Subject: beginner's camera quadcopter

Hello,

We sell hobby goods online and want a small ready-to-fly quadcopter with live video for first-time pilots. We expect to sell 100,000 a year. Most returns in this category are craft that arrive broken, fly into a wall on the first day or are put together wrongly, so it must leave the box complete, with its propellers on.

Packed, it has to fit a pocket of 160 × 135 × 55 mm in our carton. Ready to fly, it may weigh 110 g at most. Our listing and transport papers are laid out for 3.7 V, 18 W in the hover and 0.11 hours of flight per charge.

It will be flown in living rooms and calm gardens, at 0 to 40 °C, never in rain. It should survive bumping a wall at walking pace (1.5 m/s) and a 1 m fall onto carpet.

The customer watches HD video on a phone and must be able to aim the camera anywhere from 15° above the horizon to straight down before take-off. The battery must come out without tools, must not connect if it is put in upside down, and must charge from a USB-C lead in under three hours, also when it is out of the craft. Whatever encloses the cell must be rated V-0. The transmitter and the lead are supplied separately.

We aim for a factory cost of 25 US dollars without the transmitter. Our maker is a plastics moulder with a hand assembly line. A mould may have one side slide at most, and there is no soldering on the final line.

Please send us a proposal.

Regards,
Product manager

---

**Air, weight and one small cell**

The flight time and the 18 W fix the energy. A 600 mAh cell at 3.7 V holds 2.22 Wh. At 18 W, using nine tenths of it, that gives 0.11 h. A bigger cell adds weight that the rotors must then carry, so I stay there.

I estimate the craft at 86 g, but adding up the pieces gives 95 g, so I size the rotors for 95 g. Each must hover with 0.095 × 9.81 / 4 = 0.23 N. The ideal power for that through a 70 mm disc is about 1.2 W. Through a 50 mm disc it is 1.6 W, and since a small propeller wastes about half, four of them would cost nearly 4 W more. That costs about a sixth of the flight time, so I take 70 mm. The closest rotors stand 88 mm apart, which leaves 18 mm between their discs.

Geared brushed motors are cheaper, but their brushes and gears wear and come back as returns. I use bought 1103 brushless motors of 10,000 rpm/V with the propeller straight on the shaft. Hovering takes about 1.4 mN·m at 16,500 rpm on average, but 1.14 × 1.4 = 1.6 on the rear pair, which bears 57% of the weight. The motor is rated at 1.6, with a peak of 2.4, so the rear pair has no lasting reserve. At 3 A I expect 21,500 rpm and 0.4 N. That needs 2.15 V of back-EMF, 3 × 0.2 = 0.6 V in the winding, about 0.2 V in bridge and leads, and 12 A × 0.05 Ω = 0.6 V in the shared supply: 3.55 V, just inside the cell's 3.7 V. Four rotors lift 1.6 N, 1.7 times 95 g, and still 1.5 times the permitted 110 g. The motor's ball races, size 681X, have a static rating of about 30 N, far above the 0.4 N of thrust.

**Getting it into the pocket**

Open, the discs sweep 178 × 158 mm. A rigid frame would travel with its propellers off, and a beginner could fit the wrong hand. So the arms fold. Stacking them in two layers would pack tighter, but another 7 mm arm on top of the 54 mm height overshoots 55 mm. All four therefore swing in one plane, the rear pair back by 50° first, then the front pair by 105°. The front motor's collar then stops less than 3 mm from the rear arm's eye, so there is little more to gain. With the blades turned fore and aft, the craft measures 141 mm over the guards, 120 mm from nose to blade tips and 54 mm high. The tall pods carry the blades about 4 mm over the canopy's ridge.

Each arm turns on a 4.2 mm post of the tray. A flanged screw bottoms on the post, and an O-ring under the flange, squeezed from 1 to 0.8 mm, presses the arm on its ear with an estimated 20 N. The leads' passage leaves only the eye's hub, 3.25 mm in radius, as support opposite the rotor. About its edge the O-ring holds at least 20 × 3.25 = 65 mN·m. Thrust tips the arm with only 0.4 N × 38 mm = 15 mN·m, so it doesn't rock.

A spring leaf clicks into a notch in the eye. I estimate 133 mN·m to leave the open position. The motor's reaction is 2.4 mN·m, so flight doesn't fold the arm, but about 3.5 N on the pod, square to the arm, does. In a head-on bump the arm gives way backward instead of taking the whole blow.

The leaves belong to the deck over the battery. A front leaf bends 0.9 mm over 9.8 mm at each fold, about 2% strain. Glass-filled nylon would crack under that in time, so the deck is acetal. Tray and arms are PA6-GF30, because they need stiffness in thin walls. Tubes with glued ends would also be stiff, but their handwork doesn't suit the cost.

**Three wires round a hinge**

Loose motor leads would be caught and torn. They run in a groove under the arm, circle the pivot inside the eye and rise to plugs on the flight board, so nobody solders on the line. On the 3.8 mm radius of that circle, 105° takes up 7 mm of lead. I leave the front leads 9 mm of slack beside the battery. The rear leads unwind as they fold.

**A battery that goes in one way**

The cell sits in a welded PC-ABS V0 case that slides in from the tail and latches. Two keys under it run in slots of the tray's floor. Upside down they strike the deck's sill 5.4 mm short of home, 1.2 mm before the pack's nose reaches the connector blades. The drives may draw 12.5 A. The cell gives 25 × 0.6 = 15 A, and two 7 A blades a pole carry 14 A.

The USB-C socket and charger sit in the pack's tail, so it charges in or out of the craft. At 0.3 A that is two hours plus the taper, about two and a half.

**Camera, boards and air**

A servo for the tilt would cost money and could break in a fall. The camera is set by hand: a ball housing hangs on two trunnions, and an O-ring squeezed on each holds it. Its range is 20° up to 90° down. The phone does the recording, which saves a card slot.

The flight board lies flat over the battery, with the bought Wi-Fi video board and its heat sink above. Air enters beside the battery and leaves through louvres in the canopy's tail. Only the rotors drive it, so the controller shuts down after three idle minutes.

**What moulding asks**

At 100,000 a year every rigid plastic piece is injection moulded. Main walls are about 1.1 mm and drafts mostly 0.6 to 2°. Openings for arms, camera and battery reach the seam of the shells, so they need no slide; the canopy's one slide forms the louvres. Canopy and collars are ABS, which moulds with a good surface. The guards are unfilled PA6, which bends before it snaps, and the feet are TPE.

**Putting it together**

Propeller and cap are pressed on with the motor's shaft standing on an anvil, so the ball races take none of the force. The motor goes on its collar, the leads into the arm, and one screw up through the leg draws the collar down. Then come tray, deck, arms, camera, flight board, motor plugs, video board, button and canopy, and last the guards and the separately made battery.

A fork fits under the hub to change a propeller. Dots under the clockwise blades match dots on the belly. To change an arm, the canopy and video board come off to reach its plug.

**Against the brief**

- Pocket: met with the present short guards, 141 × 120 × 54 mm; to be shown again with the new ones. A folded front rotor stands 41.3 mm from the craft's middle, so a 1.7 mm rim at 37 mm radius would take 2 × (41.3 + 37 + 0.9) = 158 of the 160 mm.
- Mass: met, 86 g estimated and 95 g by adding the pieces, which leaves 15 g for the new guards and ears.
- 3.7 V: met. 18 W and 0.11 h: narrowly missed by calculation, and to be tested. A hovering motor takes 1.87 A at 2.15 V, so four take 16.1 W. The video board adds 1.3 W, controllers and sensors up to 0.8 W, and the shared supply 5² × 0.05 = 1.25 W: about 19.4 W and 0.103 h. Other pieces must lose about 6 g, plus whatever the new guards and ears add.
- Propellers on in the box: met.
- Wall at 1.5 m/s: not met. The guards lie inside the blades' sweep and fend off the pods, not the tips. A front guard of the same arc at 37 mm radius would strike the rear collar when folded. Still, bare tips can cut a hand or an eye, and a front rotor that is knocked back can strike the rear one. Before release the guards must stand outside the tips at the blades' height, keep the rotors apart, and turn round on their collars for packing, so that they clear the rear arms. How they turn and lock there has still to be worked out.
- 1 m fall onto carpet: not met on one foot or flat on all four, otherwise to be tested. The energy is 0.095 × 9.81 × 1 = 0.93 J. I estimate that an ear bears 30 N at its pod, which would need 31 mm of travel if one foot took it all. But the craft tips over that foot, which stands 67 mm from the centre of mass. With a radius of gyration of about 31 mm, the first blow is 31² / (31² + 67²) = 0.18 of the energy, or 6 mm at 30 N. Feet of 0.8 mm would give almost none of that, so mine are 5.3 mm tall, on plugs of 5 mm, which leaves 1 mm of the pocket's height. Squeezed to half, a foot gives 2.65 mm, and the blow is 0.18 × 0.93 / 0.00265 = 63 N on average. As the foot's force climbs from nothing, its peak is at least 2 × 63 = 126 N, four times what the ear bears. A flat landing is worse still: each foot takes a quarter, 0.25 × 0.93 / 0.00265 = 88 N on average. A thin carpet doesn't give the rest, and after a one-footed landing the feet that land next may be hit harder. Before release the feet must become softer and the ears stronger. How much of each has still to be worked out, and drops onto each foot and flat on all four must show that it is enough. The model doesn't have any of these changes yet: it still has the short guards, feet of no set hardness and the weaker ears, and no mass has been saved on its other pieces.
- Camera range: met, 20° up to 90° down. HD video: met by the 1280 × 720 camera; the link, the video board's heat at 40 °C and the cell's sag at 0 °C are to be tested.
- Battery without tools, and no contact upside down: met. V-0 case: drawn in PC-ABS V0, but not shown yet. The wall between cell and grip tapers to 0.99 mm, so the grade must be rated V-0 at that thickness, and so must the connector housings in the case's windows be V-0. USB-C charging: about 2.5 h by calculation; to be tested.
- One slide a mould, no soldering on the final line: met; boards and packs arrive soldered.
- 25 dollars: not costed; bought parts, mouldings and handwork have still to be priced and added up before release. The hand-set camera, recording on the phone, moulded arms and simple moulds serve it.

One more weakness: the centre of mass lies about 6 mm aft, so the rear pair carries 57%. Its reserve in level flight is 0.8 / (0.57 × 0.93) = 1.5, and less as the cell runs down. As its motors already hover at their rated torque, mass must move forward or a motor with a higher rating be chosen before release. This is a craft for calm air.

design.py (build123d, millimetres) builds the pieces and their assembly, and ends with product, the parts list, where each made piece names the folder of its shop programs. Its other words: bodies: what moves as one, the first standing still; joins: how the copies of a body hold; joints: a tree, each at 0 in the pose drawn; after: joints that move first; holds_by: the pair that keeps a setting, or hand, or load; stops: copies that meet at the end of a range; followers: pushed along until they touch; cables: drawn only; order: each copy with the way it comes from, and how far; show: about six seconds of the product at work; comes_out: pulls right out; limbs: a latch, tab or flap that bends as part of its piece; yearly: how many are made in a year; spec: the ratings, loads, sizes and flows of such a product; drives: what moves each axis; tools: tool points with their payload; balances: it walks, flies, swims or balances. Part 1 of 3:

FILE: design.py
"""Folding camera quadcopter. The nose points to -y, its left side to +x. Body pieces and arms have z = 0 on the seam of the shells."""
import functools
import math

from build123d import *


SIDES = (1, -1)
DRAFT, FINE_DRAFT = 1, 0.6
WALL, THIN = 1.1, 1
SEAM = 22.5  # above the floor

# Canopy and tray
FLANK = (  # y, half width at the seam, at the shoulder's height, at the belly
    (-25, 10.4, 7.5, 6), (-16, 14.8, 10.6, 9.8), (-8, 20.2, 13, 12.8), (-2, 21.3, 13.8, 13.4),
    (10, 20.3, 15.6, 13.4), (22, 20.1, 16.6, 13.4), (31, 19.3, 15.8, 13.4), (42, 17, 13, 13))
SHOULDER_Z = 17
BELLY_Z = -13.5
SHELL_DRAFT = 2
NOSE_Y, TAIL_Y = -22.5, 39
CHIN = ((-22.4, -3), (-13, BELLY_Z))  # y, z
CROWN = ((-26, 10.6), (-14, 15.9), (0, 18.7), (14, 19.4), (28, 18.9), (43, 16.8))  # y, z
ROOF_R, BROW_R = 55, 2.5
FACET = ((12.8, 1, 17.2), (8.2, -22, 11.7), (19.8, -5, 7.8))  # apex, nose corner, shoulder
CHEEK = ((9.4, NOSE_Y, 0), (13, -20, 0), (8.4, -22, 12))
LEDGE = ((3, 14.6, 18.5), (11, 14.8, 15.9), (21, 14.9, 15.2), (31, 14.3, 14.6), (43, 12.5, 13.5))  # y, x, z
SCALLOP_X, SCALLOP_Y, SCALLOP_Z, SCALLOP_R = 16.5, 37, 11.5, 6
SPINE = ((1, 17.9), (12, 19.8), (26, 19.7), (43, 17.8))  # y, z
SPINE_W, ROOF_END = 12.5, 36
SHELL_SCREWS = [(side * 14.2, y) for y in (-2.5, 34) for side in SIDES]
BOSS_D, PILOT_D, CLEAR_D, HEAD_ROOM_D = 3.2, 1.1, 1.6, 3  # for 1.4 mm thread-forming screws
SHELL_SCREW_Z, SHELL_SCREW_L = 0.9, 8
LIP_Y, LIP_L, LIP_H = 10, 8, 1.4
VENT_W, VENT_L, VENT_PITCH, VENT_Y = 1.6, 11, 4, (2, 22)  # under the battery
INLET_X, INLET_Y, INLET_PITCH, INLETS = (14, 17.4), 8.5, 3, 5  # beside the battery, they lead air up to the boards
LOUVRES, LOUVRE_H = ((16, 10.7), (14, 13.2), (8, 15.7)), 1.3  # width and z of the outlets in the tail
DOT_D, DOT_H, DOT_X = 1.6, 0.4, 10.5  # dots mark the clockwise propellers, and the belly beside their arms

# Arms
REACH = 38
STATIONS = {  # pivot, heading of the beam, bearing of the rotor, travel of the fold
    "front": ((20, -15), -38, -49, 105),
    "rear": ((23, 22), 35, 35, 50)}
ARM_W, ARM_H, ARM_WALL, KNEE, KNEE_R, FLARE = 10, 7, 1.25, 21, 14, 12
EYE_R, EYE_GAP, FOLD_ROOM_Y = 6, 0.4, 3.8
POST_D, POST_H, POST_ROOT, BORE_D = 4.2, 5.8, 0.3, 4.4
PIVOT_SCREW_L, POST_CLEAR, POST_PILOT, PILOT_Z = 10, 2.1, 1.6, (1.2, -4.9)  # the thread grips in the ear and squeezes the post
EAR_BOSS_Z, GUSSET_T, EAR_RIB_Y = -5.9, 1.7, (20.6, 24.4)
GUSSETS = {"front": (152, -6.5), "rear": (180, -9)}  # bearing and lower end of the web under each ear
RECESS_D = 6.5
PIVOT_RING_D, PIVOT_RING_GAP = 4, 0.8  # O-ring 4 x 1 under the screw's flange: it presses the arm on its ear with about 20 N
RACE_R, RACE_H = (3.25, 4.65), 3.9  # the leads' way round the pivot
PORT_H, PORTS = 3.8, {"front": (50, 206), "rear": (60, 215)}  # their way into the body
GROOVE_END = {"front": 6.6, "rear": 4.2}  # where they turn off toward the race
GROOVE, POCKET, POCKET_START = (1.9, 3.75), (-3.75, 0.8), 7.6  # across the beam
PLUG_WAY, PLUG_WAY_L = (0.3, 3.75), 12.7  # where the motor's plug is passed out of the pod
PLUG_WAY_Z = -1.5
NIBS, RACE_NIB, NIB_D, NIB_GAP = {"front": (9.5, 19), "rear": (6.6, 13, 19)}, -95, 1.2, 0.9  # they pinch the leads, right up to the pivot
SLOT_X, SLOT_W, WINDOW_Y = (8, 20), 3.9, -1.5
WEDGE_X, OVAL_X, OVAL_L = (8.5, 19), 23.3, 5
TAB_R, TAB_ANGLES, EAR_H = (4.75, 7), {"front": (-53, -20), "rear": (-26, 12)}, 2.3  # the fold's stop
NOTCH_DEPTH, NOTCH_ANGLE, FOLDED_ANGLE, DETENT_PRELOAD = 0.7, 55, 90, 0.2  # an open arm gives way at about 3.5 N on its pod

# Pods
POD_D, POD_WALL = 15, 1.2
LEG_L, LEG_END_D, LEG_FLATS, LEG_RIB = 17.2, 7.6, (14.4, 6.1), 1.3
HOLLOW_Z, HOLLOW_D, TOWER_D, TOWER_Z, LEG_BORE = -9, 7.7, 5.5, -2, 3.5
POD_PILOT, POD_CLEAR = 1.35, 1.9  # for a 1.7 mm thread-forming screw
FOOT_D, FOOT_H, FOOT_PLUG_L, FOOT_HOLLOW = 6, SEAM - LEG_L, 5, 1.8
COLLAR_D, COLLAR_H, COLLAR_Z, COLLAR_FLOOR, COLLAR_SKIRT = 20.6, 8, 5, 1.5, 1.5
COLLAR_BELT = ARM_H - COLLAR_Z + 0.2  # its widest line, just over the beam
COLLAR_HEADING = -22  # the middle between the guard's lugs
LUG_R, LUG_D, LUG_H, LUG_ANGLE, RIB_ANGLE = 9.55, 3.6, 7, 30, 118
COLLAR_POST_D, KEY_W, AIR_R, AIR_ANGLE = 3.4, 1.2, (3.7, 7.7), 68
SPOKE_D, RIM_D, ROOT_Z, RIM_Z = (2, 1.4), 1.7, -2.3, 5
ROOT_T = 2.2
GUARD_SCREW_Z = ROOT_Z - ROOT_T / 2
GUARDS = {  # radius and angle of the rim's ends and middle; angle of each spoke at the collar and on the rim
    "front": (((29.5, 27), (25.2, -28), (28.5, -84)), ((30, 25.5), (-17, -4), (-27, -31), (-38, -62))),
    "rear": (((22.5, 52), (22, 0), (22.5, -52)), ((34, 50), (0, 0), (-34, -50)))}

# Motor 1103: three M1.4 on a 6.6 circle, shaft 1.5
MOTOR_Z = COLLAR_Z + COLLAR_SKIRT + COLLAR_FLOOR
MOTOR_PCD, MOTOR_BASE_H, MOTOR_FOOT_W, MOTOR_TUBE_D, MOTOR_TUBE_H = 6.6, 1.8, 2.8, 4.8, 7.6
STATOR_D, STATOR_H, STATOR_Z, COIL_OVER, STATOR_SLOTS, POLES = 11, 3, 3.5, 0.9, 9, 12
BEARING_D, BEARING_H, BEARING_Z = 4, 1.2, (0.8, 6.4)  # 681X
BELL_D, BELL_RIM_D, BELL_Z, BELL_H, SEAT_H = 14, 15.2, 2.6, 9.6, 12
SHAFT_D, SHAFT_L, SHAFT_GRIP = 1.5, 6, 0.01
KNURL_D, KNURL_L, KNURL_Z = 1.6, 1.5, 0.5  # the plain shaft guides a propeller, and a thumb presses it home on the short knurl

# Propellers and caps
HUB_D, NECK_D, HUB_H, BLADE_Z = 7.4, 6.6, 9.6, 6.2
BLADE = (  # radius, chord, pitch angle, thickness, sweep
    (2.8, 4.2, 26, 1.3, 0), (5.5, 7, 25, 1.15, -0.2), (8.5, 10.2, 23, 1.05, -0.4), (12, 11.8, 20, 1, -0.5), (17, 10.8, 16, 0.9, -0.3),
    (23, 8.6, 13, 0.85, 0), (29, 6.3, 11, 0.8, 0.3), (33, 4.7, 9.5, 0.75, 0.5), (34.4, 3.6, 9, 0.7, 0.5), (35, 2, 9, 0.7, 0.5))
BLADE_EDGE, CAMBER = 0.45, 0.04
HUB_GROOVE, HUB_GROOVE_H = (1.55, 2.45), 3.6
PRY_GAP = 1  # between hub and bell, for the fork that lifts a propeller off
CAP_D, CAP_H, SPIGOT_D, SPIGOT_L, CAP_HOLLOW = 5.8, 1.9, 4.4, 2.8, 2.2
RIB_D, RIB_CRUSH, RIB_PLAY = 0.5, 0.1, 0.05  # the spigot's ribs, which take up the scatter of the hub's bore
ROTORS = {  # station, side, 1 for anticlockwise, angle at which the blades stand
    "front left": ("front", 1, -1, 43), "front right": ("front", -1, 1, -40),
    "rear left": ("rear", 1, 1, -22), "rear right": ("rear", -1, -1, 28)}
PARK = {"front": 100, "rear": 75}  # the blades' angle on a folded left arm

# Camera
CAMERA_Y, BALL_R, BEZEL_R, BEZEL_H, ARCH_R = -19.5, 8.4, 7.3, 6.5, 8.8
BEZEL_FACE = ((6.9, 6.5), (6, 6.5), (5.6, 5.7), (4.7, 5.7), (4.3, 6.6), (3.4, 6.6), (2.7, 5.6))  # r, z
BALL_FLAT, TRUNNION_D, TRUNNION_X, RUN = 8, 3, 10, 0.2
HEAD_PLAY, PAD_FLOOR = 0.2, -6.4  # behind the head, a foam block presses it forward and pinches its cable
HEAD_W, HEAD_BACK, BARREL_D, BARREL_Z, LENS_D = 8, -4.3, 7, (0.2, 4.7), 5  # M7 lens barrel
ORING_CORD = 1  # O-ring 3 x 1
FLEX_NOTCH_W, FLEX_NOTCH_Y = 6.6, -2.7  # open to the seam, so that the flat cable is laid in
TILT = (-20, 90)
CHIN_WALL_Z = -5.4

# Battery: cell 102035 in a welded case, whose tail stands out as a grip
CELL_W, CELL_L, CELL_T, CELL_Y = 20, 35, 10, -1.4  # it may swell by a tenth
PACK_W, PACK_FRONT, PACK_END, PACK_Z, PACK_TOP = 23, -10, TAIL_Y + 6, -12.2, 2
SIDE_GAP, ROOF_GAP, OVERTRAVEL = 0.25, 0.35, 0.35
KEYS_W, KEYS_H, KEYS_X, KEYS_Y = 1.1, 1.2, 6, 33.5  # two keys under it: upside down, they meet the deck's sill before its nose meets the blades
LID_Z, TUB_FLOOR = PACK_TOP - WALL, PACK_Z + WALL
CARD_T, CARD_Y = 1, PACK_FRONT + 5  # the battery's board
CARD_W, CARD_H = PACK_W - 2 * WALL - 0.6, LID_Z - TUB_FLOOR - 0.3
CARD_Z, CELL_TAB_X, CELL_TAB_W, CELL_TAB_L = TUB_FLOOR + CARD_H / 2, 7.4, 3, 2.2
LATCH_W, LATCH_T, LATCH_ROOT, LATCH_END, LATCH_SWING = 12, 1.7, 26.5, PACK_END + 0.5, 5.8
BARB_W, BARB_Y, BARB_L, BARB_H = 7, 36.3, 2.6, 1
LATCH_STOP_Z = PACK_TOP - LATCH_T - (PACK_END - LATCH_ROOT) * math.tan(math.radians(LATCH_SWING)) - 0.05
GRIP_Y, GRIP_H = (PACK_END - 3.4, PACK_END - 1), 0.7  # ridges for thumb and finger
CELL_PAD_W, CELL_PAD_L, CELL_PAD_T = 13.5, 19, 3
BLADES, BLADE_PITCH, BLADE_T, BLADE_TIP_Z, BLADE_Y = 5, 2.5, 0.6, -2.4, (-9.3, -5.8)  # 2.5 mm blade connector: two minus, thermistor, two plus
HEADER_W, HEADER_H, HEADER_Y, HEADER_PIN_Y, PIN_HOLE = 12.6, 3, (-10, -5.3), -8.8, 1
RECEPTACLE_Z, RECEPTACLE_PIN_Z, SLOT_PLAY, SLOT_LEAD_IN = (-3.5, 0.7), -1.6, 0.3, 0.5
USB_W, USB_H, USB_L, USB_Z, USB_MOUTH, USB_TONGUE = 8.94, 3.26, 5, -6.6, (8.34, 2.56), (6.69, 0.7)  # USB Type-C
CHARGER_Y = PACK_END - USB_L - CARD_T  # the charger's board stands in the grip, with its heat away from the cell
CHARGE_WIRES, CHARGE_WIRE_Z, WIRE_HOLE = {"red": 8.8, "white": -7.4, "black": -8.8}, -0.5, 0.5  # x of plus, thermistor and minus

# Deck and boards
BAY_X, DECK_Z, DECK_FRONT = PACK_W / 2 + SIDE_GAP, PACK_TOP + ROOF_GAP, HEADER_Y[1] + 0.3
DECK_TOP = DECK_Z + THIN
LEAF_T, LEAF_TIP_T, LEAF_TOP, RING_D = 1.7, 1.2, 6.6, 5.4
LEAF_ROOT_R, RING_ROOT_R = 1, 0.7  # every fold bends the leaves and their rings, and acetal cracks at a sharp corner
LEAF_ROOT_X = {"front": 14.2, "rear": 16.8}  # nearly in line with the notch's pull, which then doesn't lift the leaf
DECK_KEY_Y, DECK_KEY_L = 19, 4
BOARD_Z, BOARD_T, BOARD_PATTERN, BOARD_MID, POST_HOLE = 5.5, 1, 25.5, 15.75, 3.8
BOARD_TOP = BOARD_Z + BOARD_T
BOARD_SCREWS = [(side * BOARD_PATTERN / 2, BOARD_MID + end * BOARD_PATTERN / 2) for end in SIDES for side in SIDES]
BOARD_EDGE = ((0, -10.4), (11.1, -10.4), (11.1, 0.5), (14.7, 0.5), (14.7, 4.5), (14.3, 5.5), (14.3, 25), (14.7, 26), (14.7, 31),
              (11.1, 31), (11.1, 35.8), (0, 35.8))  # its left half
VIDEO_SCREWS, VIDEO_Z, VIDEO_T, VIDEO_W, VIDEO_Y = ((7.8, -12.4), (-7.8, -12.4), (0, 19)), 10, 0.8, 20, (-14.4, 21.4)
VIDEO_TOP, CHIP_W, CHIP_H, CHIP_Y = VIDEO_Z + VIDEO_T, 10, 1, 7  # its image processor
SINK_W, SINK_H, SINK_BASE, FIN_T, FINS = 18, 3, 0.8, 0.7, 7
PLUG_PITCH, PLUG_Z, SOCKET_H, SOCKET_Y, PLUG_OUT = 1.25, 1.9, 3.5, (-1.05, 4.45), 1.7  # Molex PicoBlade, for the video board
PHASE_PITCH, PHASE_SOCKET, PHASE_PLUG, PHASE_PLUG_L = 1.7, (8.2, 5.2, 1.8), (6.2, 3.6, 1.5), 5  # Hirose DF65, for the motors
MOTOR_SOCKET_X, VIDEO_SOCKET_Y = 6.6, 23  # their pins
MOTOR_SOCKET_Y = {"front": 17.2, "rear": 8.8}  # each lead takes the farther socket, which leaves room for its slack
BARO_AT, BARO_RING_W, BARO_RING_T, BARO_ROOM_D = (7.4, 26), 7, 1.5, 3.6
FOAM_W, FOAM_T, FOAM_R = 5, 3, 1
BUTTON_W, BUTTON_H, BUTTON_L, FLANGE_T, BUTTON_PLAY = 8, 3, 1.2, 1, 0.3  # flush with the tail
BUTTON_Z = BOARD_Z + 0.1
BUTTON_Y = TAIL_Y - WALL - (BUTTON_Z + BUTTON_H + FLANGE_T) * math.tan(math.radians(SHELL_DRAFT)) - FLANGE_T
SWITCH_W, SWITCH_L, SWITCH_H, PLUNGER_L, SWITCH_TRAVEL = 3.5, 2.9, 1.35, 0.65, 0.2  # Panasonic EVQ-P7
SWITCH_Y, BUTTON_TRAVEL = BUTTON_Y - BUTTON_PLAY - PLUNGER_L - SWITCH_L / 2, BUTTON_PLAY + SWITCH_TRAVEL
LAMP_X, LAMP_W = 8, 2.6
WIRE_D, WIRE_PITCH, WIRE_Z, WIRE_BEND = 1, 1.05, 2.05, 3.1  # the motors' leads, thin-walled 24 AWG
GALLERY_X, SLACK = 17.4, {"front": (16.2, -5), "rear": (17.4, 0)}  # x and z at which they hang beside the battery
LEAD_AT = (5.8, 1.5)  # where the leads rise to the stator: toward the pivot, and across the beam
LEAD_ENDS = ((4, -0.6), (4.4, 0.6), (4.6, 1.9))  # where each meets the winding, clear of the bell
FINE_WIRE_D, FINE_WIRE_BEND = 0.7, 2.3  # 28 AWG, for the video board and the charger
COAX_D, COAX_BEND, RADIO_PAD = 0.6, 1.9, (-6.7, 23.1)  # each antenna is a quarter wave at 2.4 GHz, bared from a thin coaxial lead
CLIP_X, CLIP_Y, CLIP_Z, CLIP_D = 3.5, 33.5, 15.8, 1.4  # pins in the canopy hold the receiver's antenna across the tail
MAST_AT, MAST_Z, MAST_D, MAST_HOLE = (10.7, -13.2), (-8, -4), 2.8, 1  # the video antenna stands beside the camera in a socket
BOARD_ANTENNA = [(*RADIO_PAD, BOARD_TOP), (*RADIO_PAD, 11), (-8, 29, 15.2), (-8, CLIP_Y, CLIP_Z - 0.3), (-CLIP_X - 1, CLIP_Y, CLIP_Z), (CLIP_X + 1, CLIP_Y, CLIP_Z),
                 (8, CLIP_Y, CLIP_Z - 0.3), (8, 26, CLIP_Z - 0.3)]
VIDEO_ANTENNA = [(8.4, -4, VIDEO_TOP + COAX_D / 2), (MAST_AT[0], -9, VIDEO_TOP + COAX_D / 2), (*MAST_AT, VIDEO_TOP + COAX_D / 2), (*MAST_AT, MAST_Z[0] + 0.5)]


def polar(radius, angle):
    return Vector(radius * math.cos(math.radians(angle)), radius * math.sin(math.radians(angle)))


def lean(height, angle=DRAFT):
    return height * math.tan(math.radians(angle))


def both(x, y):
    return [(side * x, y) for side in SIDES]


def posts(places, d, z0, z1, draft=DRAFT, mode=Mode.ADD):
    """Round posts, or holes, in the open part: d across at z0, narrowing toward z1."""
    ends = (d / 2, d / 2 - lean(abs(z1 - z0), draft))
    with Locations(*[(*tuple(place)[:2], (z0 + z1) / 2) for place in places]):
        Cone(*(ends if z1 > z0 else ends[::-1]), abs(z1 - z0), mode=mode)


def wall(sketch, z0, z1, draft=DRAFT, mode=Mode.ADD):
    """A drafted extrusion in the open part: the sketch lies at z0 and narrows toward z1."""
    for face in sketch.faces():
        block = Solid.extrude(face.translate((0, 0, z0)), (0, 0, z1 - z0))
        sides = [side for side in block.faces() if abs(side.normal_at().Z) < 0.5]
        add(block.draft(sides, Plane((0, 0, z0), z_dir=(0, 0, z1 - z0)), draft), mode=mode)


def patch(x0, x1, y0, y1, radius=0, pair=False):
    """A rectangle between its edges; with pair, also its mirror image."""
    with BuildSketch() as sketch:
        with Locations(*both((x0 + x1) / 2, (y0 + y1) / 2)[:1 + pair]):
            RectangleRounded(x1 - x0, y1 - y0, radius) if radius else Rectangle(x1 - x0, y1 - y0)
    return sketch.sketch


def shape(points, radius=0):
    with BuildSketch() as sketch:
        with BuildLine():
            FilletPolyline(*points, radius=radius, close=True) if radius else Polyline(*points, close=True)
        make_face()
    return sketch.sketch


def sector(r0, r1, a0, a1):
    with BuildSketch() as sketch:
        with BuildLine():
            for radius in (r0, r1):
                ThreePointArc(polar(radius, a0), polar(radius, (a0 + a1) / 2), polar(radius, a1))
            for angle in (a0, a1):
                Line(polar(r0, angle), polar(r1, angle))
        make_face()
    return sketch.sketch


def mirrored(piece, plane=Plane.YZ):
    with BuildPart() as image:
        mirror(piece, about=plane)
    return image.part


def root(station):
    """Where a left arm lies, seen from the seam."""
    pivot, heading, _, _ = STATIONS[station]
    return Location(pivot, (0, 0, heading))


def flanks(column, height, inset):
    """The body between its two sides, which lean in from the seam to the widths of that column at that height."""
    def half(row, z):
        rise = z / height
        return row[1] - lean(abs(height), SHELL_DRAFT) * (rise - rise ** 3) - (row[1] - row[column]) * rise ** 3

    levels = []
    for step in range(8):
        z, points = height * (step * 0.19 - 0.1), []
        for k, row in enumerate(FLANK):
            before, after = FLANK[max(k - 1, 0)], FLANK[min(k + 1, len(FLANK) - 1)]
            along = (half(after, z) - half(before, z)) / (after[0] - before[0])
            upward = half(row, z + 0.5) - half(row, z - 0.5)
            points.append((max(half(row, z) - inset * math.hypot(1, along, upward), 1), row[0]))
        left, right = ([Vector(side * x, y, z) for x, y in points] for side in SIDES)
        stations = [row[0] for row in FLANK]
        levels.append(Wire([Edge.make_spline(left, parameters=stations), Edge.make_line(left[-1], right[-1]),
                            Edge.make_spline(right, parameters=stations), Edge.make_line(right[0], left[0])]))
    return Solid.make_loft(levels)


def roof(crown, inset, half=24):
    """All that lies under an arched roof with that crown line."""
    drop, arches = ROOF_R - math.sqrt(ROOF_R ** 2 - half ** 2), []
    for y, z in crown:
        top = z - inset * 1.05
        eaves = [Vector(side * half, y, top - drop) for side in SIDES]
        feet = [Vector(side * half, y, -5) for side in SIDES]
        arches.append(Wire([Edge.make_three_point_arc(eaves[0], (0, y, top), eaves[1]), Edge.make_line(eaves[1], feet[1]),
                            Edge.make_line(feet[1], feet[0]), Edge.make_line(feet[0], eaves[0])]))
    return Solid.make_loft(arches)


def outside(corners, inset):
    """All that lies outside the plane through three corners on the body's left side."""
    a, b, c = map(Vector, corners)
    normal = (b - a).cross(c - a).normalized()
    normal *= math.copysign(1, normal.X)
    return Plane(a, z_dir=normal) * Pos(-60, -60, -inset) * Solid.make_box(120, 120, 40)


def arch_outline(margin):
    """The bay in the canopy's left shoulder, in which the front arm's eye stands."""
    pivot, radius = Vector(STATIONS["front"][0]), EYE_R + EYE_GAP + margin
    with BuildSketch() as bay:
        with BuildLine():
            ThreePointArc(pivot + polar(radius, 140), pivot + polar(radius, 165), pivot + polar(radius, 190))
            Polyline(pivot + polar(radius, 190), pivot + polar(radius, 190) + polar(12, -80), pivot + Vector(14, -13),
                     pivot + polar(radius, 140) + polar(20, 50), pivot + polar(radius, 140))
        make_face()
    return bay.sketch


@functools.cache
def canopy_hull(inset=0):
    """The canopy as one solid; with an inset, the room under it."""
    with BuildPart() as cuts:
        add([outside(FACET, inset), outside(CHEEK, inset)])
        wall(arch_outline(inset + lean(22, SHELL_DRAFT)), 22, -3, SHELL_DRAFT)
        add(Solid.make_loft([Wire.make_polygon([(x - inset, y, z - inset), (26, y, z - inset - 5), (26, y, 25), (x - inset - 3, y, 25)])
                             for y, x, z in LEDGE]))
        posts([(SCALLOP_X, SCALLOP_Y)], 2 * (SCALLOP_R + inset + 1), 23, SCALLOP_Z - inset, 8)
    with BuildPart() as top:
        add(roof(CROWN, inset))
        with BuildSketch(Plane.YZ):
            Polygon((ROOF_END - inset, 22), (ROOF_END - inset, 17 - inset), (TAIL_Y + 3, 11 - inset), (50, 11), (50, 22), align=None)
        extrude(amount=30, both=True, mode=Mode.SUBTRACT)
        with BuildPart():
            add(roof(SPINE, inset))
            wall(patch(inset - SPINE_W / 2 - 3, SPINE_W / 2 + 3 - inset, -10, 55), 8, 23, 15, Mode.INTERSECT)
        wall(patch(-30, 30, NOSE_Y + inset - lean(inset, SHELL_DRAFT), TAIL_Y - inset + lean(inset, SHELL_DRAFT)), -inset, 23, SHELL_DRAFT, Mode.INTERSECT)
        fillet(top.edges().filter_by(lambda edge: edge.center().Y < NOSE_Y + 3).sort_by(Axis.Z)[-1], BROW_R - inset)
    with BuildPart() as hull:
        add(flanks(2, SHOULDER_Z, inset))
        add(top.part, mode=Mode.INTERSECT)
        add(cuts.part, mode=Mode.SUBTRACT)
        add(cuts.part.mirror(Plane.YZ), mode=Mode.SUBTRACT)
    return hull.part


@functools.cache
def tray_hull(inset=0):
    """The tray as one solid; with an inset, the room in it."""
    with BuildPart() as hull:
        with BuildSketch(Plane.YZ) as side:
            Polygon((NOSE_Y, 0), *CHIN, (TAIL_Y + lean(BELLY_Z, SHELL_DRAFT), BELLY_Z), (TAIL_Y, 0), (TAIL_Y, 5), (NOSE_Y, 5), align=None)
            fillet(side.vertices().filter_by(lambda v: v.Y < 0 and v.X < 0), 5)
            if inset:
                offset(amount=-inset, kind=Kind.INTERSECTION)
            with Locations((0, inset)):
                Rectangle(120, 20, align=(Align.CENTER, Align.MIN), mode=Mode.SUBTRACT)
        extrude(amount=30, both=True)
        add(flanks(3, BELLY_Z, inset), mode=Mode.INTERSECT)
        corner = [(x, y, 0) for x, y, _ in CHEEK[:2]] + [(CHEEK[0][0] - lean(12, SHELL_DRAFT), NOSE_Y + lean(12, SHELL_DRAFT), -12)]
        add([outside(corner, inset), outside(corner, inset).mirror(Plane.YZ)], mode=Mode.SUBTRACT)
    return hull.part


def pivots():
    return [place for pivot, *_ in STATIONS.values() for place in both(*pivot)]


def trunnion_seat(mode=Mode.SUBTRACT):
    with Locations((0, CAMERA_Y, 0)):
        Cylinder((TRUNNION_D + RUN) / 2, 2 * (TRUNNION_X + RUN), rotation=(0, 90, 0), mode=mode)


def cradles():
    """The two ribs between which the camera hangs."""
    return patch(ARCH_R, TRUNNION_X + 1.2, NOSE_Y - 1, CAMERA_Y + 2.7, pair=True)


def key_ways():
    """The slots in the tray's floor for the battery's keys"""
    half = KEYS_W / 2 + SIDE_GAP + 0.3
    return patch(KEYS_X - half, KEYS_X + half, KEYS_Y - OVERTRAVEL - 0.5, TAIL_Y + 1, 0.5, pair=True)


@functools.cache
def canopy_openings():
    """What is cut from the canopy's rim: for the arms, the camera, the battery, the button and the lights."""
    (front, *_), (rear, *_) = STATIONS.values()
    high = ARM_H + EYE_GAP
    with BuildPart() as left:
        wall(shape([(11.3, front[1] - 2.2), (30, front[1] - 2.2), (30, FOLD_ROOM_Y), (18, FOLD_ROOM_Y), (18, -3.3), (11.3, -6)]), -1, high)
        wall(patch(15.5, 30, rear[1] - EYE_R - EYE_GAP, rear[1] + 9), -1, high)
        wall(patch(16.6, 29, rear[1] + 8, rear[1] + 12.5), -1, high - 0.05)
        wall(patch(LAMP_X - LAMP_W / 2, LAMP_X + LAMP_W / 2, TAIL_Y - 2.4, TAIL_Y + 2), BOARD_Z - 1, BOARD_TOP + 1)
    with BuildPart() as openings:
        add([left.part, left.part.mirror(Plane.YZ)])
        wall(patch(-BAY_X - 0.15, BAY_X + 0.15, TAIL_Y - 2.5, TAIL_Y + 2.1), -1, BOARD_Z + 0.05)
        wall(patch(-BUTTON_W / 2 - 0.2, BUTTON_W / 2 + 0.2, TAIL_Y - 2.4, TAIL_Y + 2), BOARD_Z - 1, BUTTON_Z + BUTTON_H + 0.25)
        with Locations((0, NOSE_Y + 1.5, 0)):
            Cylinder(ARCH_R - 0.02, 7, rotation=(90, 0, 0))
        trunnion_seat(Mode.ADD)
    return openings.part


def louvres():
    """The air's way out, high in the tail"""
    with BuildPart() as slots:
        with BuildSketch(Plane.XZ.offset(-TAIL_Y)):
            for width, z in LOUVRES:
                with Locations((0, z)):
                    SlotOverall(width, LOUVRE_H)
        extrude(amount=WALL + 0.9, taper=DRAFT)
    return slots.part


def make_canopy():
    with BuildPart() as canopy:
        add(canopy_hull())
        add(canopy_hull(WALL), mode=Mode.SUBTRACT)
        with BuildPart():
            posts(SHELL_SCREWS, BOSS_D + 2 * lean(17, FINE_DRAFT), DECK_TOP + 17, DECK_TOP, FINE_DRAFT)
            wall(cradles(), 0, 16, -FINE_DRAFT)
            posts([at for end in SIDES for at in both(CLIP_X, CLIP_Y + end * (CLIP_D + COAX_D) / 2)], CLIP_D, CLIP_Z - 1, 20, -FINE_DRAFT)
            add(canopy_hull(WALL / 2), mode=Mode.INTERSECT)
        posts(SHELL_SCREWS, PILOT_D + 0.06, DECK_TOP, SHELL_SCREW_Z + SHELL_SCREW_L + 0.7, FINE_DRAFT, Mode.SUBTRACT)
        add(canopy_openings(), mode=Mode.SUBTRACT)
        add(louvres(), mode=Mode.SUBTRACT)
    return canopy.part


@functools.cache
def tray_recesses(grow=0):
    """What is cored from the tray's outside: the ears and the screw wells."""
    with BuildPart() as recesses:
        posts(pivots(), 2 * (EYE_R - WALL + grow), BELLY_Z - 2, grow - EAR_H)
        posts(SHELL_SCREWS, HEAD_ROOM_D + 2 * (grow + lean(SHELL_SCREW_Z - BELLY_Z, FINE_DRAFT)), BELLY_Z - 2, SHELL_SCREW_Z + grow, FINE_DRAFT)
    return recesses.part


def chin_outline(radius):
    """The way that the camera's bezel takes as it is turned down."""
    with BuildSketch() as way:
        with Locations((0, CAMERA_Y - 5)):
            SlotCenterToCenter(10, 2 * radius, rotation=90)
    return way.sketch


@functools.cache
def tray_openings():
    """What is cut from the tray's rim: for the camera and the battery."""
    with BuildPart() as openings:
        wall(chin_outline(ARCH_R), 1, CHIN_WALL_Z, FINE_DRAFT)
        trunnion_seat(Mode.ADD)
        wall(patch(-BAY_X - 0.15, BAY_X + 0.15, TAIL_Y - 3, TAIL_Y + 2), 3, BELLY_Z + WALL + 0.05, FINE_DRAFT)
    return openings.part


def tab_ways():
    """The cut in each ear's rim in which the arm's tab runs: its ends are the stops, open and folded."""
    left = [root(station) * sector(TAB_R[0] - 0.25, TAB_R[1], TAB_ANGLES[station][0], TAB_ANGLES[station][1] + travel) for station, (*_, travel) in STATIONS.items()]
    return left + [way.mirror(Plane.YZ) for way in left]


def gussets():
    """The web that ties the boss under each ear to the flank"""
    def section(z, start, half):
        return Wire.make_polygon([(start, -half, z), (EYE_R - 0.6, -half, z), (EYE_R - 0.6, half, z), (start, half, z)])

    left = [Location(STATIONS[station][0], (0, 0, bearing)) * Solid.make_loft(
        [section(0.1 - EAR_H, 0, GUSSET_T / 2), section(EAR_BOSS_Z + 0.2, 1.2, GUSSET_T / 2 - 0.06), section(end, EYE_R - WALL - 0.3, GUSSET_T / 2 - 0.12)], ruled=True)
        for station, (bearing, end) in GUSSETS.items()]
    return left + [web.mirror(Plane.YZ) for web in left]


def make_tray():
    floor, stop = BELLY_Z + WALL / 2, PACK_FRONT - OVERTRAVEL
    with BuildPart() as tray:
        add(tray_hull())
        add(tray_hull(WALL), mode=Mode.SUBTRACT)
        with BuildPart():
            posts(pivots(), 2 * (EYE_R + 0.05), 0, floor - 1, -DRAFT)
            wall(cradles(), 0, floor - 1, -FINE_DRAFT)
            wall(chin_outline(BEZEL_R + WALL + 0.2), floor - 1, CHIN_WALL_Z)
            brace = Location(STATIONS["front"][0], (0, 0, GUSSETS["front"][0])) * patch(EYE_R - 0.8, EYE_R + 2.6, -0.65, 0.65)
            for rib in (brace, brace.mirror(Plane.YZ), *[patch(BAY_X + 0.6, 18, y - 0.65, y + 0.65, pair=True) for y in EAR_RIB_Y]):  # from the ears to the battery's guides
                wall(rib, floor - 1, -0.1, FINE_DRAFT)
            posts([MAST_AT], MAST_D + 0.2, floor - 1, MAST_Z[1], FINE_DRAFT)
            add(tray_hull(WALL / 2), mode=Mode.INTERSECT)
        with BuildPart():  # guides and stops of the battery, screw bosses, lips for the canopy
            wall(patch(BAY_X, BAY_X + WALL + 0.1, SHELL_SCREWS[0][1], TAIL_Y - 0.9, pair=True), floor, DECK_Z, FINE_DRAFT)
            wall(patch(BAY_X, BAY_X + WALL + 0.1, stop - 1.2, SHELL_SCREWS[0][1] + 0.5, pair=True), floor, DECK_Z - 0.8, FINE_DRAFT)
            wall(patch(BAY_X - 1.5, BAY_X + 0.5, stop - 1.2, stop, pair=True), floor, DECK_Z - 0.8, FINE_DRAFT)
            wall(patch(HEADER_W / 2 + 0.6, BAY_X - 0.9, stop - 1.2, stop, pair=True), floor, DECK_Z, FINE_DRAFT)
            posts(SHELL_SCREWS, HEAD_ROOM_D + 1.9, floor, DECK_Z, FINE_DRAFT)
            wall(patch(18, 19.6, LIP_Y - LIP_L / 2, LIP_Y + LIP_L / 2, pair=True), floor, -0.05, FINE_DRAFT)
            with BuildPart(mode=Mode.INTERSECT):
                add(tray_hull(WALL / 2))
                wall(patch(-17, 17, PACK_FRONT - 2, TAIL_Y - WALL - 0.2), 0, 5, FINE_DRAFT)
        wall(patch(18.12, 19, LIP_Y - LIP_L / 2 + 0.2, LIP_Y + LIP_L / 2 - 0.2, pair=True), -0.5, LIP_H)
        wall(patch(BAY_X + 0.15, BAY_X + WALL - 0.05, DECK_KEY_Y - DECK_KEY_L / 2, DECK_KEY_Y + DECK_KEY_L / 2, pair=True), DECK_Z, DECK_TOP)
        wall(patch(9.2, 10.4, PACK_FRONT + 1, TAIL_Y - 1.5, pair=True), floor, PACK_Z)  # runners
        posts(pivots(), 2 * EYE_R, 0, -EAR_H, 5)
        for way in tab_ways():
            wall(way, 0, -EAR_H - 0.1, FINE_DRAFT, Mode.SUBTRACT)
        posts(pivots(), POST_D + lean(POST_H, FINE_DRAFT), 0, POST_H, FINE_DRAFT)
        chamfer(tray.edges().group_by(Axis.Z)[-1], 0.3)
        posts(pivots(), POST_D + 2 * POST_ROOT + 0.1, 0, POST_ROOT + 0.1, 45)
        add(tray_recesses(), mode=Mode.SUBTRACT)
        posts(pivots(), POST_D, -EAR_H, EAR_BOSS_Z, 3)
        add(gussets())
        add(tray_openings(), mode=Mode.SUBTRACT)
        wall(chin_outline(BEZEL_R), CHIN_WALL_Z + 0.1, BELLY_Z - 1, -FINE_DRAFT, Mode.SUBTRACT)
        posts(pivots(), POST_CLEAR + 0.1, POST_H, PILOT_Z[0], FINE_DRAFT, Mode.SUBTRACT)
        posts(pivots(), POST_PILOT + 0.04, *PILOT_Z, FINE_DRAFT, Mode.SUBTRACT)
        posts([MAST_AT], MAST_HOLE + 0.1, *MAST_Z[::-1], FINE_DRAFT, Mode.SUBTRACT)
        posts([(side * DOT_X, max(STATIONS[station][0][1], PACK_FRONT + 3)) for station, side, turn, _ in ROTORS.values() if turn < 0], DOT_D, BELLY_Z, BELLY_Z - DOT_H, 15)
        posts(SHELL_SCREWS, CLEAR_D + 0.05, DECK_Z, 0, mode=Mode.SUBTRACT)
        with BuildSketch(Plane.XY.offset(BELLY_Z)):
            with Locations(*[(0, y) for y in VENT_Y]), GridLocations(VENT_PITCH, 0, 4, 1):
                SlotOverall(VENT_L, VENT_W, rotation=90)
            add(key_ways())
        extrude(amount=WALL + 0.1, mode=Mode.SUBTRACT)
        with BuildSketch(Plane.XY.offset(BELLY_Z - 1)):
            with Locations(*both(sum(INLET_X) / 2, INLET_Y)), GridLocations(0, INLET_PITCH, 1, INLETS):
                RectangleRounded(INLET_X[1] - INLET_X[0], VENT_W, 0.5)
        extrude(amount=-BELLY_Z, mode=Mode.SUBTRACT)
    return tray.part


def leaf_x(station):
    """The face of a left detent leaf, beside the arm's eye."""
    return STATIONS[station][0][0] - EYE_R - EYE_GAP


def vee(tip, depth, angle=NOTCH_ANGLE):
    """The blunt wedge of a detent, pointing along +x to its tip."""
    spread = lean(depth, angle / 2)
    return [(tip, -0.15), (tip, 0.15), (tip - depth, 0.15 + spread), (tip - depth, -0.15 - spread)]


def leaf_outline(station, ring):
    """A left detent leaf, blended into the ring that it springs from."""
    (_, y), *_ = STATIONS[station]
    edges = (leaf_x(station), leaf_x(station) - LEAF_TIP_T)
    tips, necks = ([Vector(x, y + end * 1.5) for x in edges] for end in (-1, 1))
    roots = [Vector(LEAF_ROOT_X[station] + side * LEAF_T / 2, ring.Y - RING_D / 2) for side in SIDES]
    heels = [start + (start - neck).normalized() * 1.2 for start, neck in zip(roots, necks)]
    with BuildSketch() as leaf:
        with Locations(ring):
            Circle(RING_D / 2)
        add(shape([tips[0], necks[0], heels[0], ring + polar(RING_D / 2 - 0.1, 30), heels[1], necks[1], tips[1]]))
        fillet(leaf.vertices().filter_by(lambda v: abs((Vector(v) - ring).length - RING_D / 2) < 0.01 and abs(v.Y - ring.Y) > 0.01), LEAF_ROOT_R)
    return leaf.sketch


def make_deck():
    """The roof of the battery bay, with the posts for both boards and the four detent leaves"""
    rings = [Vector(at) for at in SHELL_SCREWS[::2]]
    leaves = [leaf_outline(station, ring) for station, ring in zip(STATIONS, rings)]
    sill = patch(-BAY_X + 0.1, BAY_X - 0.1, BARB_Y, TAIL_Y - 0.1)  # of the button, and the latch's catch
    with BuildPart() as left:
        for leaf, (pivot, *_) in zip(leaves, STATIONS.values()):
            wall(leaf, DECK_TOP, LEAF_TOP, FINE_DRAFT)
            wall(Pos(pivot) * shape(vee(NOTCH_DEPTH + DETENT_PRELOAD - EYE_R, 1.45)), DECK_Z, LEAF_TOP, FINE_DRAFT)
    with BuildPart() as deck:
        with BuildSketch(Plane.XY.offset(DECK_Z)) as plate:
            add([patch(-BAY_X - WALL, BAY_X + WALL, SHELL_SCREWS[0][1] - 0.5, BARB_Y), sill])
            add(patch(-11.1, 11.1, DECK_FRONT, 0))
            (post_x, post_y), inner = VIDEO_SCREWS[0], HEADER_W / 2 + 0.4
            for side in SIDES:  # horns that carry the video board's front posts
                add(shape([(side * x, y) for x, y in ((inner, -1), (inner, post_y), (post_x + 1.4, post_y), (11.1, post_y + 2.4), (12, -1))][::side]))
            with Locations(*SHELL_SCREWS):
                Circle(RING_D / 2)
            web = shape([(BAY_X - 1, rings[1].Y), rings[1] + polar(RING_D / 2 - 0.1, 65), (BAY_X - 1, TAIL_Y - WALL)])  # from a rear ring to the sill
            add([web, web.mirror(Plane.YZ)])
            fillet(plate.vertices().filter_by(lambda v: any(abs(v.X) < ring.X and math.dist((abs(v.X), v.Y, 0), ring) < RING_D - 0.5 for ring in rings)), RING_ROOT_R)
            add(leaves)
            mirror(leaves, about=Plane.YZ)
            add(patch(BAY_X, BAY_X + 2, DECK_KEY_Y - DECK_KEY_L / 2 - 0.1, DECK_KEY_Y + DECK_KEY_L / 2 + 0.1, pair=True), mode=Mode.SUBTRACT)
            add(patch(-BARB_W / 2 - 0.6, BARB_W / 2 + 0.6, BARB_Y - BARB_L - 0.6, BARB_Y), mode=Mode.SUBTRACT)
            with Locations((0, 7)), GridLocations(VENT_PITCH, 0, 4, 1):
                SlotOverall(14, 2, rotation=90, mode=Mode.SUBTRACT)
        extrude(amount=THIN)
        wall(sill, DECK_TOP, BOARD_Z)
        add([left.part, left.part.mirror(Plane.YZ)])
        posts(BOARD_SCREWS, BOSS_D + 0.1, DECK_Z, BOARD_Z)
        posts(VIDEO_SCREWS, BOSS_D + 0.1, DECK_Z, VIDEO_Z, FINE_DRAFT)
        posts(SHELL_SCREWS, BOSS_D + 0.3, LEAF_TOP, DECK_TOP, mode=Mode.SUBTRACT)
        posts(SHELL_SCREWS, CLEAR_D + 0.05, DECK_TOP, DECK_Z, mode=Mode.SUBTRACT)
        posts(BOARD_SCREWS, PILOT_D + 0.04, BOARD_Z, DECK_Z, FINE_DRAFT, Mode.SUBTRACT)
        posts(VIDEO_SCREWS, PILOT_D + 0.04, VIDEO_Z, VIDEO_Z - 4.4, FINE_DRAFT, Mode.SUBTRACT)
    return deck.part


def make_power_button():
    """It lies along z, with its back on z = 0"""
    with BuildPart() as button:
        wall(patch(-BUTTON_W / 2 - 1, BUTTON_W / 2 + 1, -BUTTON_H - FLANGE_T, 0, 0.5), 0, FLANGE_T)
        wall(patch(-BUTTON_W / 2, BUTTON_W / 2, -BUTTON_H, -0.03, 0.6), FLANGE_T, FLANGE_T + BUTTON_L)
        fillet(button.edges().group_by(Axis.Z)[-1], 0.4)
    return button.part


def pod_at(station):
    """The rotor's axis, seen from a left arm's pivot with the beam along x."""
    _, heading, bearing, _ = STATIONS[station]
    return polar(REACH, bearing - heading)


def knee(station):
    """The beam's bend, and its length from pivot to rotor."""
    beyond = pod_at(station) - Vector(KNEE, 0)
    return math.degrees(math.atan2(beyond.Y, beyond.X)), KNEE + beyond.length


def along(station, across, start, end):
    """A line on the beam, parallel to its middle."""
    bend, _ = knee(station)

    def point(run):
        return Vector(run, across) if run <= KNEE else Vector(KNEE, 0) + polar(run - KNEE, bend) + polar(across, bend + 90)

    corner = [Vector(KNEE - lean(across, bend / 2), across)] if abs(bend) > 1 and start < KNEE < end else []
    return [point(start), *corner, point(end)]


def lane(station, edges, start, end):
    return shape(along(station, edges[0], start, end) + along(station, edges[1], start, end)[::-1])


def race_entry(station, radius):
    """The angle at which a lead from the groove's end meets a circle round the pivot. A front lead passes ahead of the pivot, a rear one behind."""
    end = Vector(GROOVE_END[station], sum(GROOVE) / 2)
    return math.degrees(math.atan2(end.Y, end.X) + math.acos(radius / end.length) * (-1 if station == "front" else 1))


@functools.cache
def arm_underside(station):
    """What is cored from below: the leads' groove and race, the pocket of the beam and the well of the pod's screw."""
    _, length = knee(station)
    deep = GROOVE_END[station] + 1.2
    with BuildPart() as cored:
        with BuildPart():
            posts([(0, 0)], 2 * RACE_R[1], 0, RACE_H)
            wall(sector(RACE_R[1] - 0.5, EYE_R + (2 if station == "front" else 0.5), *PORTS[station]), 0, PORT_H)
            wall(lane(station, GROOVE, 1.5, deep + 0.5), 0, RACE_H - 0.2)
            if station == "front":
                entry = race_entry(station, sum(RACE_R) / 2)
                wall(shape([(2, 0), polar(RACE_R[1] - 0.1, entry - 10), (GROOVE_END[station] + 0.9, GROOVE[0] + 0.5), (2, GROOVE[0] + 0.5)]), 0, RACE_H - 0.3)
                posts([polar(RACE_R[0] + NIB_GAP + NIB_D / 2 + 0.1, RACE_NIB)], NIB_D + 0.2, 0, RACE_H + 1, -FINE_DRAFT, Mode.SUBTRACT)
            posts([(0, 0)], 2 * RACE_R[0], 0, RACE_H + 1, -DRAFT, Mode.SUBTRACT)
        with BuildPart():
            wall(lane(station, GROOVE, deep, length - POD_D / 2 - 0.5), 0, ARM_H - ARM_WALL + 0.02, FINE_DRAFT)
            middle = sum(GROOVE) / 2
            posts([(x, middle + side * (NIB_GAP + NIB_D) / 2) for x in NIBS[station] for side in SIDES], NIB_D, 0, ARM_H, -FINE_DRAFT, Mode.SUBTRACT)
        wall(lane(station, PLUG_WAY, length - PLUG_WAY_L, length - POD_D / 2 - 0.1), 0, ARM_H - ARM_WALL + 0.04, FINE_DRAFT)
        wall(lane(station, POCKET, POCKET_START, length - PLUG_WAY_L - 1.1), 0, ARM_H - ARM_WALL, FINE_DRAFT)
        wall(lane(station, (POCKET[0], PLUG_WAY[0] - 1.2), length - PLUG_WAY_L - 2, length - POD_D / 2 - 0.2), 0, ARM_H - ARM_WALL - 0.02, FINE_DRAFT)
        posts([pod_at(station)], LEG_BORE + 2 * lean(15, FINE_DRAFT), -LEG_L - 1, TOWER_Z - POD_WALL, FINE_DRAFT)
    return cored.part


@functools.cache
def pod_hollow(station, grow=0):
    """What is cored from above: the leg's hollow, the leads' notch and the collar's keyway."""
    _, heading, _, _ = STATIONS[station]
    _, length = knee(station)
    pod, bore = pod_at(station), POD_D - 2 * POD_WALL + 2 * grow
    with BuildPart() as hollow:
        posts([pod], bore - 0.3, 0, ARM_H + 1, -0.6)
        with Locations((pod.X, pod.Y, HOLLOW_Z - grow)):
            Cone(HOLLOW_D / 2 + grow, bore / 2 - 0.15, grow - HOLLOW_Z, align=(Align.CENTER, Align.CENTER, Align.MIN))
        posts([pod], TOWER_D + 0.15 - 2 * grow, HOLLOW_Z - 1, TOWER_Z - grow, mode=Mode.SUBTRACT)
        wall(lane(station, (PLUG_WAY[0] - 0.1, PLUG_WAY[1] + 0.15), length - COLLAR_D / 2 + 0.9, length - 3.3), ARM_H + 1, PLUG_WAY_Z, FINE_DRAFT)
        wall(Pos(pod) * Rot(0, 0, COLLAR_HEADING - heading + 180) * patch(5, POD_D / 2 + 0.5, -KEY_W / 2 - 0.1, KEY_W / 2 + 0.1), ARM_H + 1, COLLAR_Z)
    return hollow.part


def make_arm(station):
    _, heading, _, travel = STATIONS[station]
    _, length = knee(station)
    pod = pod_at(station)
    flare = math.degrees(math.atan2(ARM_W / 2, FLARE) + math.acos(EYE_R / math.hypot(ARM_W / 2, FLARE)))
    with BuildPart() as arm:
        with BuildSketch(mode=Mode.PRIVATE) as beam:
            with BuildLine():
                eye = ThreePointArc(polar(EYE_R, flare), (-EYE_R, 0), polar(EYE_R, -flare))
                Polyline(eye @ 1, *along(station, -ARM_W / 2, FLARE, length - 2), *along(station, ARM_W / 2, FLARE, length - 2)[::-1], eye @ 0)
            make_face()
            fillet(beam.vertices().filter_by(lambda v: FLARE - 1 < v.X < KNEE + 2), KNEE_R)
        wall(beam.sketch, 0, ARM_H)
        fillet(arm.edges().group_by(Axis.Z)[-1], 0.6)
        posts([pod], COLLAR_D + 0.5, ARM_H + 1, COLLAR_Z - 0.1, mode=Mode.SUBTRACT)
        posts([pod], POD_D, 0, COLLAR_Z + COLLAR_SKIRT, FINE_DRAFT)
        with BuildPart():  # the leg: four flats, each with a rib, cut from a cone
            square = Pos(pod) * Rot(0, 0, -heading)
            wall(square * patch(*[side * LEG_FLATS[0] / 2 for side in (-1, 1, -1, 1)]), 0, -LEG_L,
                 math.degrees(math.atan2(LEG_FLATS[0] - LEG_FLATS[1], 2 * LEG_L)))
            for turn in (0, 90):
                wall(square * Rot(0, 0, turn) * patch(-POD_D, POD_D, -LEG_RIB / 2 - 0.3, LEG_RIB / 2 + 0.3), 0, -LEG_L)
            with Locations((pod.X, pod.Y, -LEG_L / 2)):
                Cone(LEG_END_D / 2, POD_D / 2, LEG_L, mode=Mode.INTERSECT)
        add(arm_underside(station), mode=Mode.SUBTRACT)
        add(pod_hollow(station), mode=Mode.SUBTRACT)
        wall(sector(*TAB_R, *TAB_ANGLES[station]), 0, -EAR_H + 0.2, FINE_DRAFT)
        posts([pod], POD_CLEAR + 0.05, TOWER_Z, TOWER_Z - 2, mode=Mode.SUBTRACT)
        posts([(0, 0)], RECESS_D, ARM_H, POST_H - PIVOT_RING_GAP, mode=Mode.SUBTRACT)
        posts([(0, 0)], BORE_D + lean(POST_H, FINE_DRAFT), 0, POST_H, FINE_DRAFT, Mode.SUBTRACT)
        posts([(0, 0)], BORE_D + 2 * POST_ROOT + 0.2, 0, POST_ROOT + 0.2, 45, Mode.SUBTRACT)
        for turn, angle in ((0, NOTCH_ANGLE), (travel, FOLDED_ANGLE)):  # the detent's notches, open and folded
            wall(Rot(0, 0, -heading - turn) * shape(vee(NOTCH_DEPTH - EYE_R, 1.5, angle)), ARM_H, -0.1, FINE_DRAFT, Mode.SUBTRACT)
        with BuildSketch(Plane.XY.offset(ARM_H)):
            with Locations((0, WINDOW_Y)):
                if station == "front":
                    add(patch(*SLOT_X, -SLOT_W / 2, SLOT_W / 2, 0.7))
                else:
                    add(shape([(WEDGE_X[0], -0.7), (WEDGE_X[1], -SLOT_W / 2), (WEDGE_X[1], SLOT_W / 2), (WEDGE_X[0], 0.7)], 0.5))
                    with Locations((OVAL_X, 0)):
                        SlotOverall(OVAL_L, SLOT_W)
        extrude(amount=-ARM_WALL - 0.1, mode=Mode.SUBTRACT)
    return arm.part


@functools.cache
def make_front_left_arm():
    return make_arm("front")


def make_front_right_arm():
    return mirrored(make_front_left_arm())


@functools.cache
def make_rear_left_arm():
    return make_arm("rear")

def make_rear_right_arm():
    return mirrored(make_rear_left_arm())


def make_foot():
    with BuildPart() as foot:
        posts([(0, 0)], FOOT_D, FOOT_H, 0, 10)
        posts([(0, 0)], LEG_BORE + 0.7, FOOT_H, FOOT_H + FOOT_PLUG_L)
        chamfer(foot.edges().group_by(Axis.Z)[-1], 0.3)
        posts([(0, 0)], FOOT_HOLLOW, FOOT_H + FOOT_PLUG_L, FOOT_H + 0.3, mode=Mode.SUBTRACT)
    return foot.part


def motor_screws():
    return [polar(MOTOR_PCD / 2, angle) for angle in (60, 180, 300)]


def lugs():
    return [polar(LUG_R, side * LUG_ANGLE) for side in SIDES]


def make_collar():
    """The motor's seat. Its underside lies on z = 0, and the guard's lugs face +x."""
    outer, floor, tip = COLLAR_D / 2, COLLAR_SKIRT + COLLAR_FLOOR, TOWER_Z - COLLAR_Z
    with BuildPart() as collar:
        with BuildSketch(Plane.XZ) as section:
            Polygon((0, COLLAR_SKIRT), (outer - WALL - 0.05, COLLAR_SKIRT), (outer - WALL, 0), (outer - 0.08, 0), (outer, COLLAR_BELT),
                    (outer - 0.2, COLLAR_H), (outer - WALL - 0.1, COLLAR_H), (outer - WALL - 0.2, floor), (0, floor), align=None)
            fillet(section.vertices().group_by(Axis.Y)[-1], 0.35)
        revolve(axis=Axis.Z)
        posts(lugs(), LUG_D, COLLAR_BELT, LUG_H)
        posts(lugs(), LUG_D, COLLAR_BELT, 0)
        posts([polar(outer - 0.3, side * RIB_ANGLE) for side in SIDES], 1.7, COLLAR_BELT, LUG_H, 2)
        for angle, start in ((80, POD_D / 2), (-80, POD_D / 2), (180, 5.3)):  # two ribs and a key set it on the pod
            wall(Rot(0, 0, angle) * patch(start, outer - 0.6, -KEY_W / 2, KEY_W / 2), COLLAR_SKIRT, 0.2)
        posts([(0, 0)], COLLAR_POST_D + 0.15, COLLAR_SKIRT, tip, FINE_DRAFT)
        posts([(0, 0)], POD_PILOT + 0.05, tip, tip + 5.6, FINE_DRAFT, Mode.SUBTRACT)
        posts([(0, 0)], 1.6, floor, tip + 6.6, mode=Mode.SUBTRACT)
        posts(lugs(), PILOT_D + 0.06, 0, GUARD_SCREW_Z + SHELL_SCREW_L + 0.7, FINE_DRAFT, Mode.SUBTRACT)
        posts(motor_screws(), CLEAR_D, floor, COLLAR_SKIRT, mode=Mode.SUBTRACT)
        for angle in (0, 120, 240):  # for the leads and the cooling air
            wall(sector(*AIR_R, angle - AIR_ANGLE / 2, angle + AIR_ANGLE / 2), floor, COLLAR_SKIRT - 0.01, mode=Mode.SUBTRACT)
        for side in SIDES:  # scallops in the rim
            with Locations(Rot(0, 0, side * (RIB_ANGLE - 14)) * Pos(outer - 0.7, 0, COLLAR_H + 1)):
                Cylinder(2, 3, rotation=(0, 90, 0), mode=Mode.SUBTRACT)
    return collar.part


def guard_rim(station):
    return Edge.make_three_point_arc(*[polar(*point) + Vector(0, 0, RIM_Z) for point in GUARDS[station][0]])


def guard_spokes(station):
    """Each spoke's root under the collar and its end on the rim."""
    rim = guard_rim(station)
    on_rim = [rim @ (k / 400) for k in range(401)]
    return [(polar(LUG_R, start) + Vector(0, 0, ROOT_Z), min(on_rim, key=lambda p: abs(math.degrees(math.atan2(p.Y, p.X)) - end)))
            for start, end in GUARDS[station][1]]


def make_guard(station):
    """It lies as on its collar."""
    rim = guard_rim(station)
    with BuildPart() as guard:
        with BuildSketch(Plane(rim @ 0, z_dir=rim % 0)):
            Circle(RIM_D / 2)
        sweep(path=rim)
        for end, way in ((0, -1), (1, 1)):
            with Locations(Plane(rim @ end, z_dir=rim % end * way)):
                Sphere(RIM_D / 2, arc_size1=0, align=(Align.CENTER, Align.CENTER, Align.MIN))
        for start, end in guard_spokes(station):
            with Locations(Plane(start, z_dir=end - start)):
                Cone(SPOKE_D[0] / 2, SPOKE_D[1] / 2, (end - start).length, align=(Align.CENTER, Align.CENTER, Align.MIN))
        with BuildSketch(Plane.XY.offset(ROOT_Z)) as bar:
            add(sector(LUG_R - 1.3, LUG_R + 1, -LUG_ANGLE - 18, LUG_ANGLE + 18))
            fillet(bar.vertices(), 0.5)
        extrude(amount=ROOT_T / 2, both=True)
        with BuildSketch():
            with Locations(*lugs()):
                Circle(LUG_D / 2)
        extrude(amount=GUARD_SCREW_Z)
        with Locations(*lugs()):
            Hole(CLEAR_D / 2)
    return guard.part


@functools.cache
def make_front_left_guard():
    return make_guard("front")


def make_front_right_guard():
    return mirrored(make_front_left_guard(), Plane.XZ)


def make_rear_guard():
    return make_guard("rear")


def blade_line(row):
    """Trailing edge, crest and leading edge of an anticlockwise blade's camber line."""
    radius, chord, angle, _, sweep_back = row
    middle, half = Vector(radius, sweep_back, BLADE_Z), Vector(0, *tuple(polar(chord / 2, angle))[:2])
    return middle - half, middle + Vector(0, *tuple(polar(CAMBER * chord, angle + 90))[:2]), middle + half


@functools.cache
def make_anticlockwise_propeller():
    """Its hub stands on z = 0."""
    sections = []
    for row in BLADE:
        faces = [[point + Vector(0, 0, side * thick / 2) for point, thick in zip(blade_line(row), (BLADE_EDGE, row[3], BLADE_EDGE))] for side in SIDES]
        sections.append(Face(Wire([Edge.make_three_point_arc(*faces[0]), Edge.make_line(faces[0][2], faces[1][2]),
                                   Edge.make_three_point_arc(*faces[1][::-1]), Edge.make_line(faces[1][0], faces[0][0])])))
    with BuildPart() as blade:
        loft(sections)
    with BuildPart() as propeller:
        with BuildSketch(Plane.XZ) as hub:
            Polygon((0, 0), (sum(HUB_GROOVE) / 2, 0), (sum(HUB_GROOVE) / 2, PRY_GAP), (NECK_D / 2, PRY_GAP), (NECK_D / 2 + 0.06, 3), (HUB_D / 2 - 0.04, 4.2),
                    (HUB_D / 2, BLADE_Z), (HUB_D / 2 - 0.06, HUB_H), (0, HUB_H), align=None)
            fillet(hub.vertices().group_by(Axis.Y)[-1].sort_by(Axis.X)[-1], 0.7)
        revolve(axis=Axis.Z)
        with PolarLocations(0, 2):
            add(blade.part)
        with BuildSketch(Plane.XZ):
            Polygon((HUB_GROOVE[0] - 0.04, 0), (HUB_GROOVE[1], 0), (HUB_GROOVE[1] - 0.04, HUB_GROOVE_H), (HUB_GROOVE[0], HUB_GROOVE_H), align=None)
            bore = (SHAFT_D - SHAFT_GRIP) / 2
            Polygon((0, 0), (bore + 0.2, 0), (bore, 0.3), (bore, HUB_H - SPIGOT_L - 0.3), (SPIGOT_D / 2, HUB_H - SPIGOT_L - 0.3),
                    (SPIGOT_D / 2, HUB_H), (0, HUB_H), align=None)
        revolve(axis=Axis.Z, mode=Mode.SUBTRACT)
    return propeller.part


def make_clockwise_propeller():
    radius, *_, sweep_back = BLADE[2]
    with BuildPart() as propeller:
        mirror(make_anticlockwise_propeller(), about=Plane.XZ)
        posts([(side * radius, -side * sweep_back) for side in SIDES], DOT_D, BLADE_Z + 0.2, BLADE_Z - 2 * DOT_H, 10)
    return propeller.part


def make_cap():
    spigot = SPIGOT_D / 2 - RIB_PLAY
    with BuildPart() as cap:
        with BuildSketch(Plane.XZ):
            with BuildLine():
                Polyline((0, CAP_H - 1.2), (CAP_HOLLOW / 2 - 0.06, CAP_H - 1.4), (CAP_HOLLOW / 2, -SPIGOT_L), (spigot - 0.3, -SPIGOT_L),
                         (spigot - lean(SPIGOT_L, FINE_DRAFT), 0.3 - SPIGOT_L), (spigot, 0), (CAP_D / 2, 0))
                RadiusArc((CAP_D / 2, 0), (0, CAP_H), -(CAP_D ** 2 / 4 + CAP_H ** 2) / (2 * CAP_H))
                Line((0, CAP_H), (0, CAP_H - 1.2))
            make_face()
        revolve(axis=Axis.Z)
        posts([polar((SPIGOT_D - RIB_D) / 2 + RIB_CRUSH, angle) for angle in range(0, 360, 60)], RIB_D, 0, 0.6 - SPIGOT_L, FINE_DRAFT)
    return cap.part
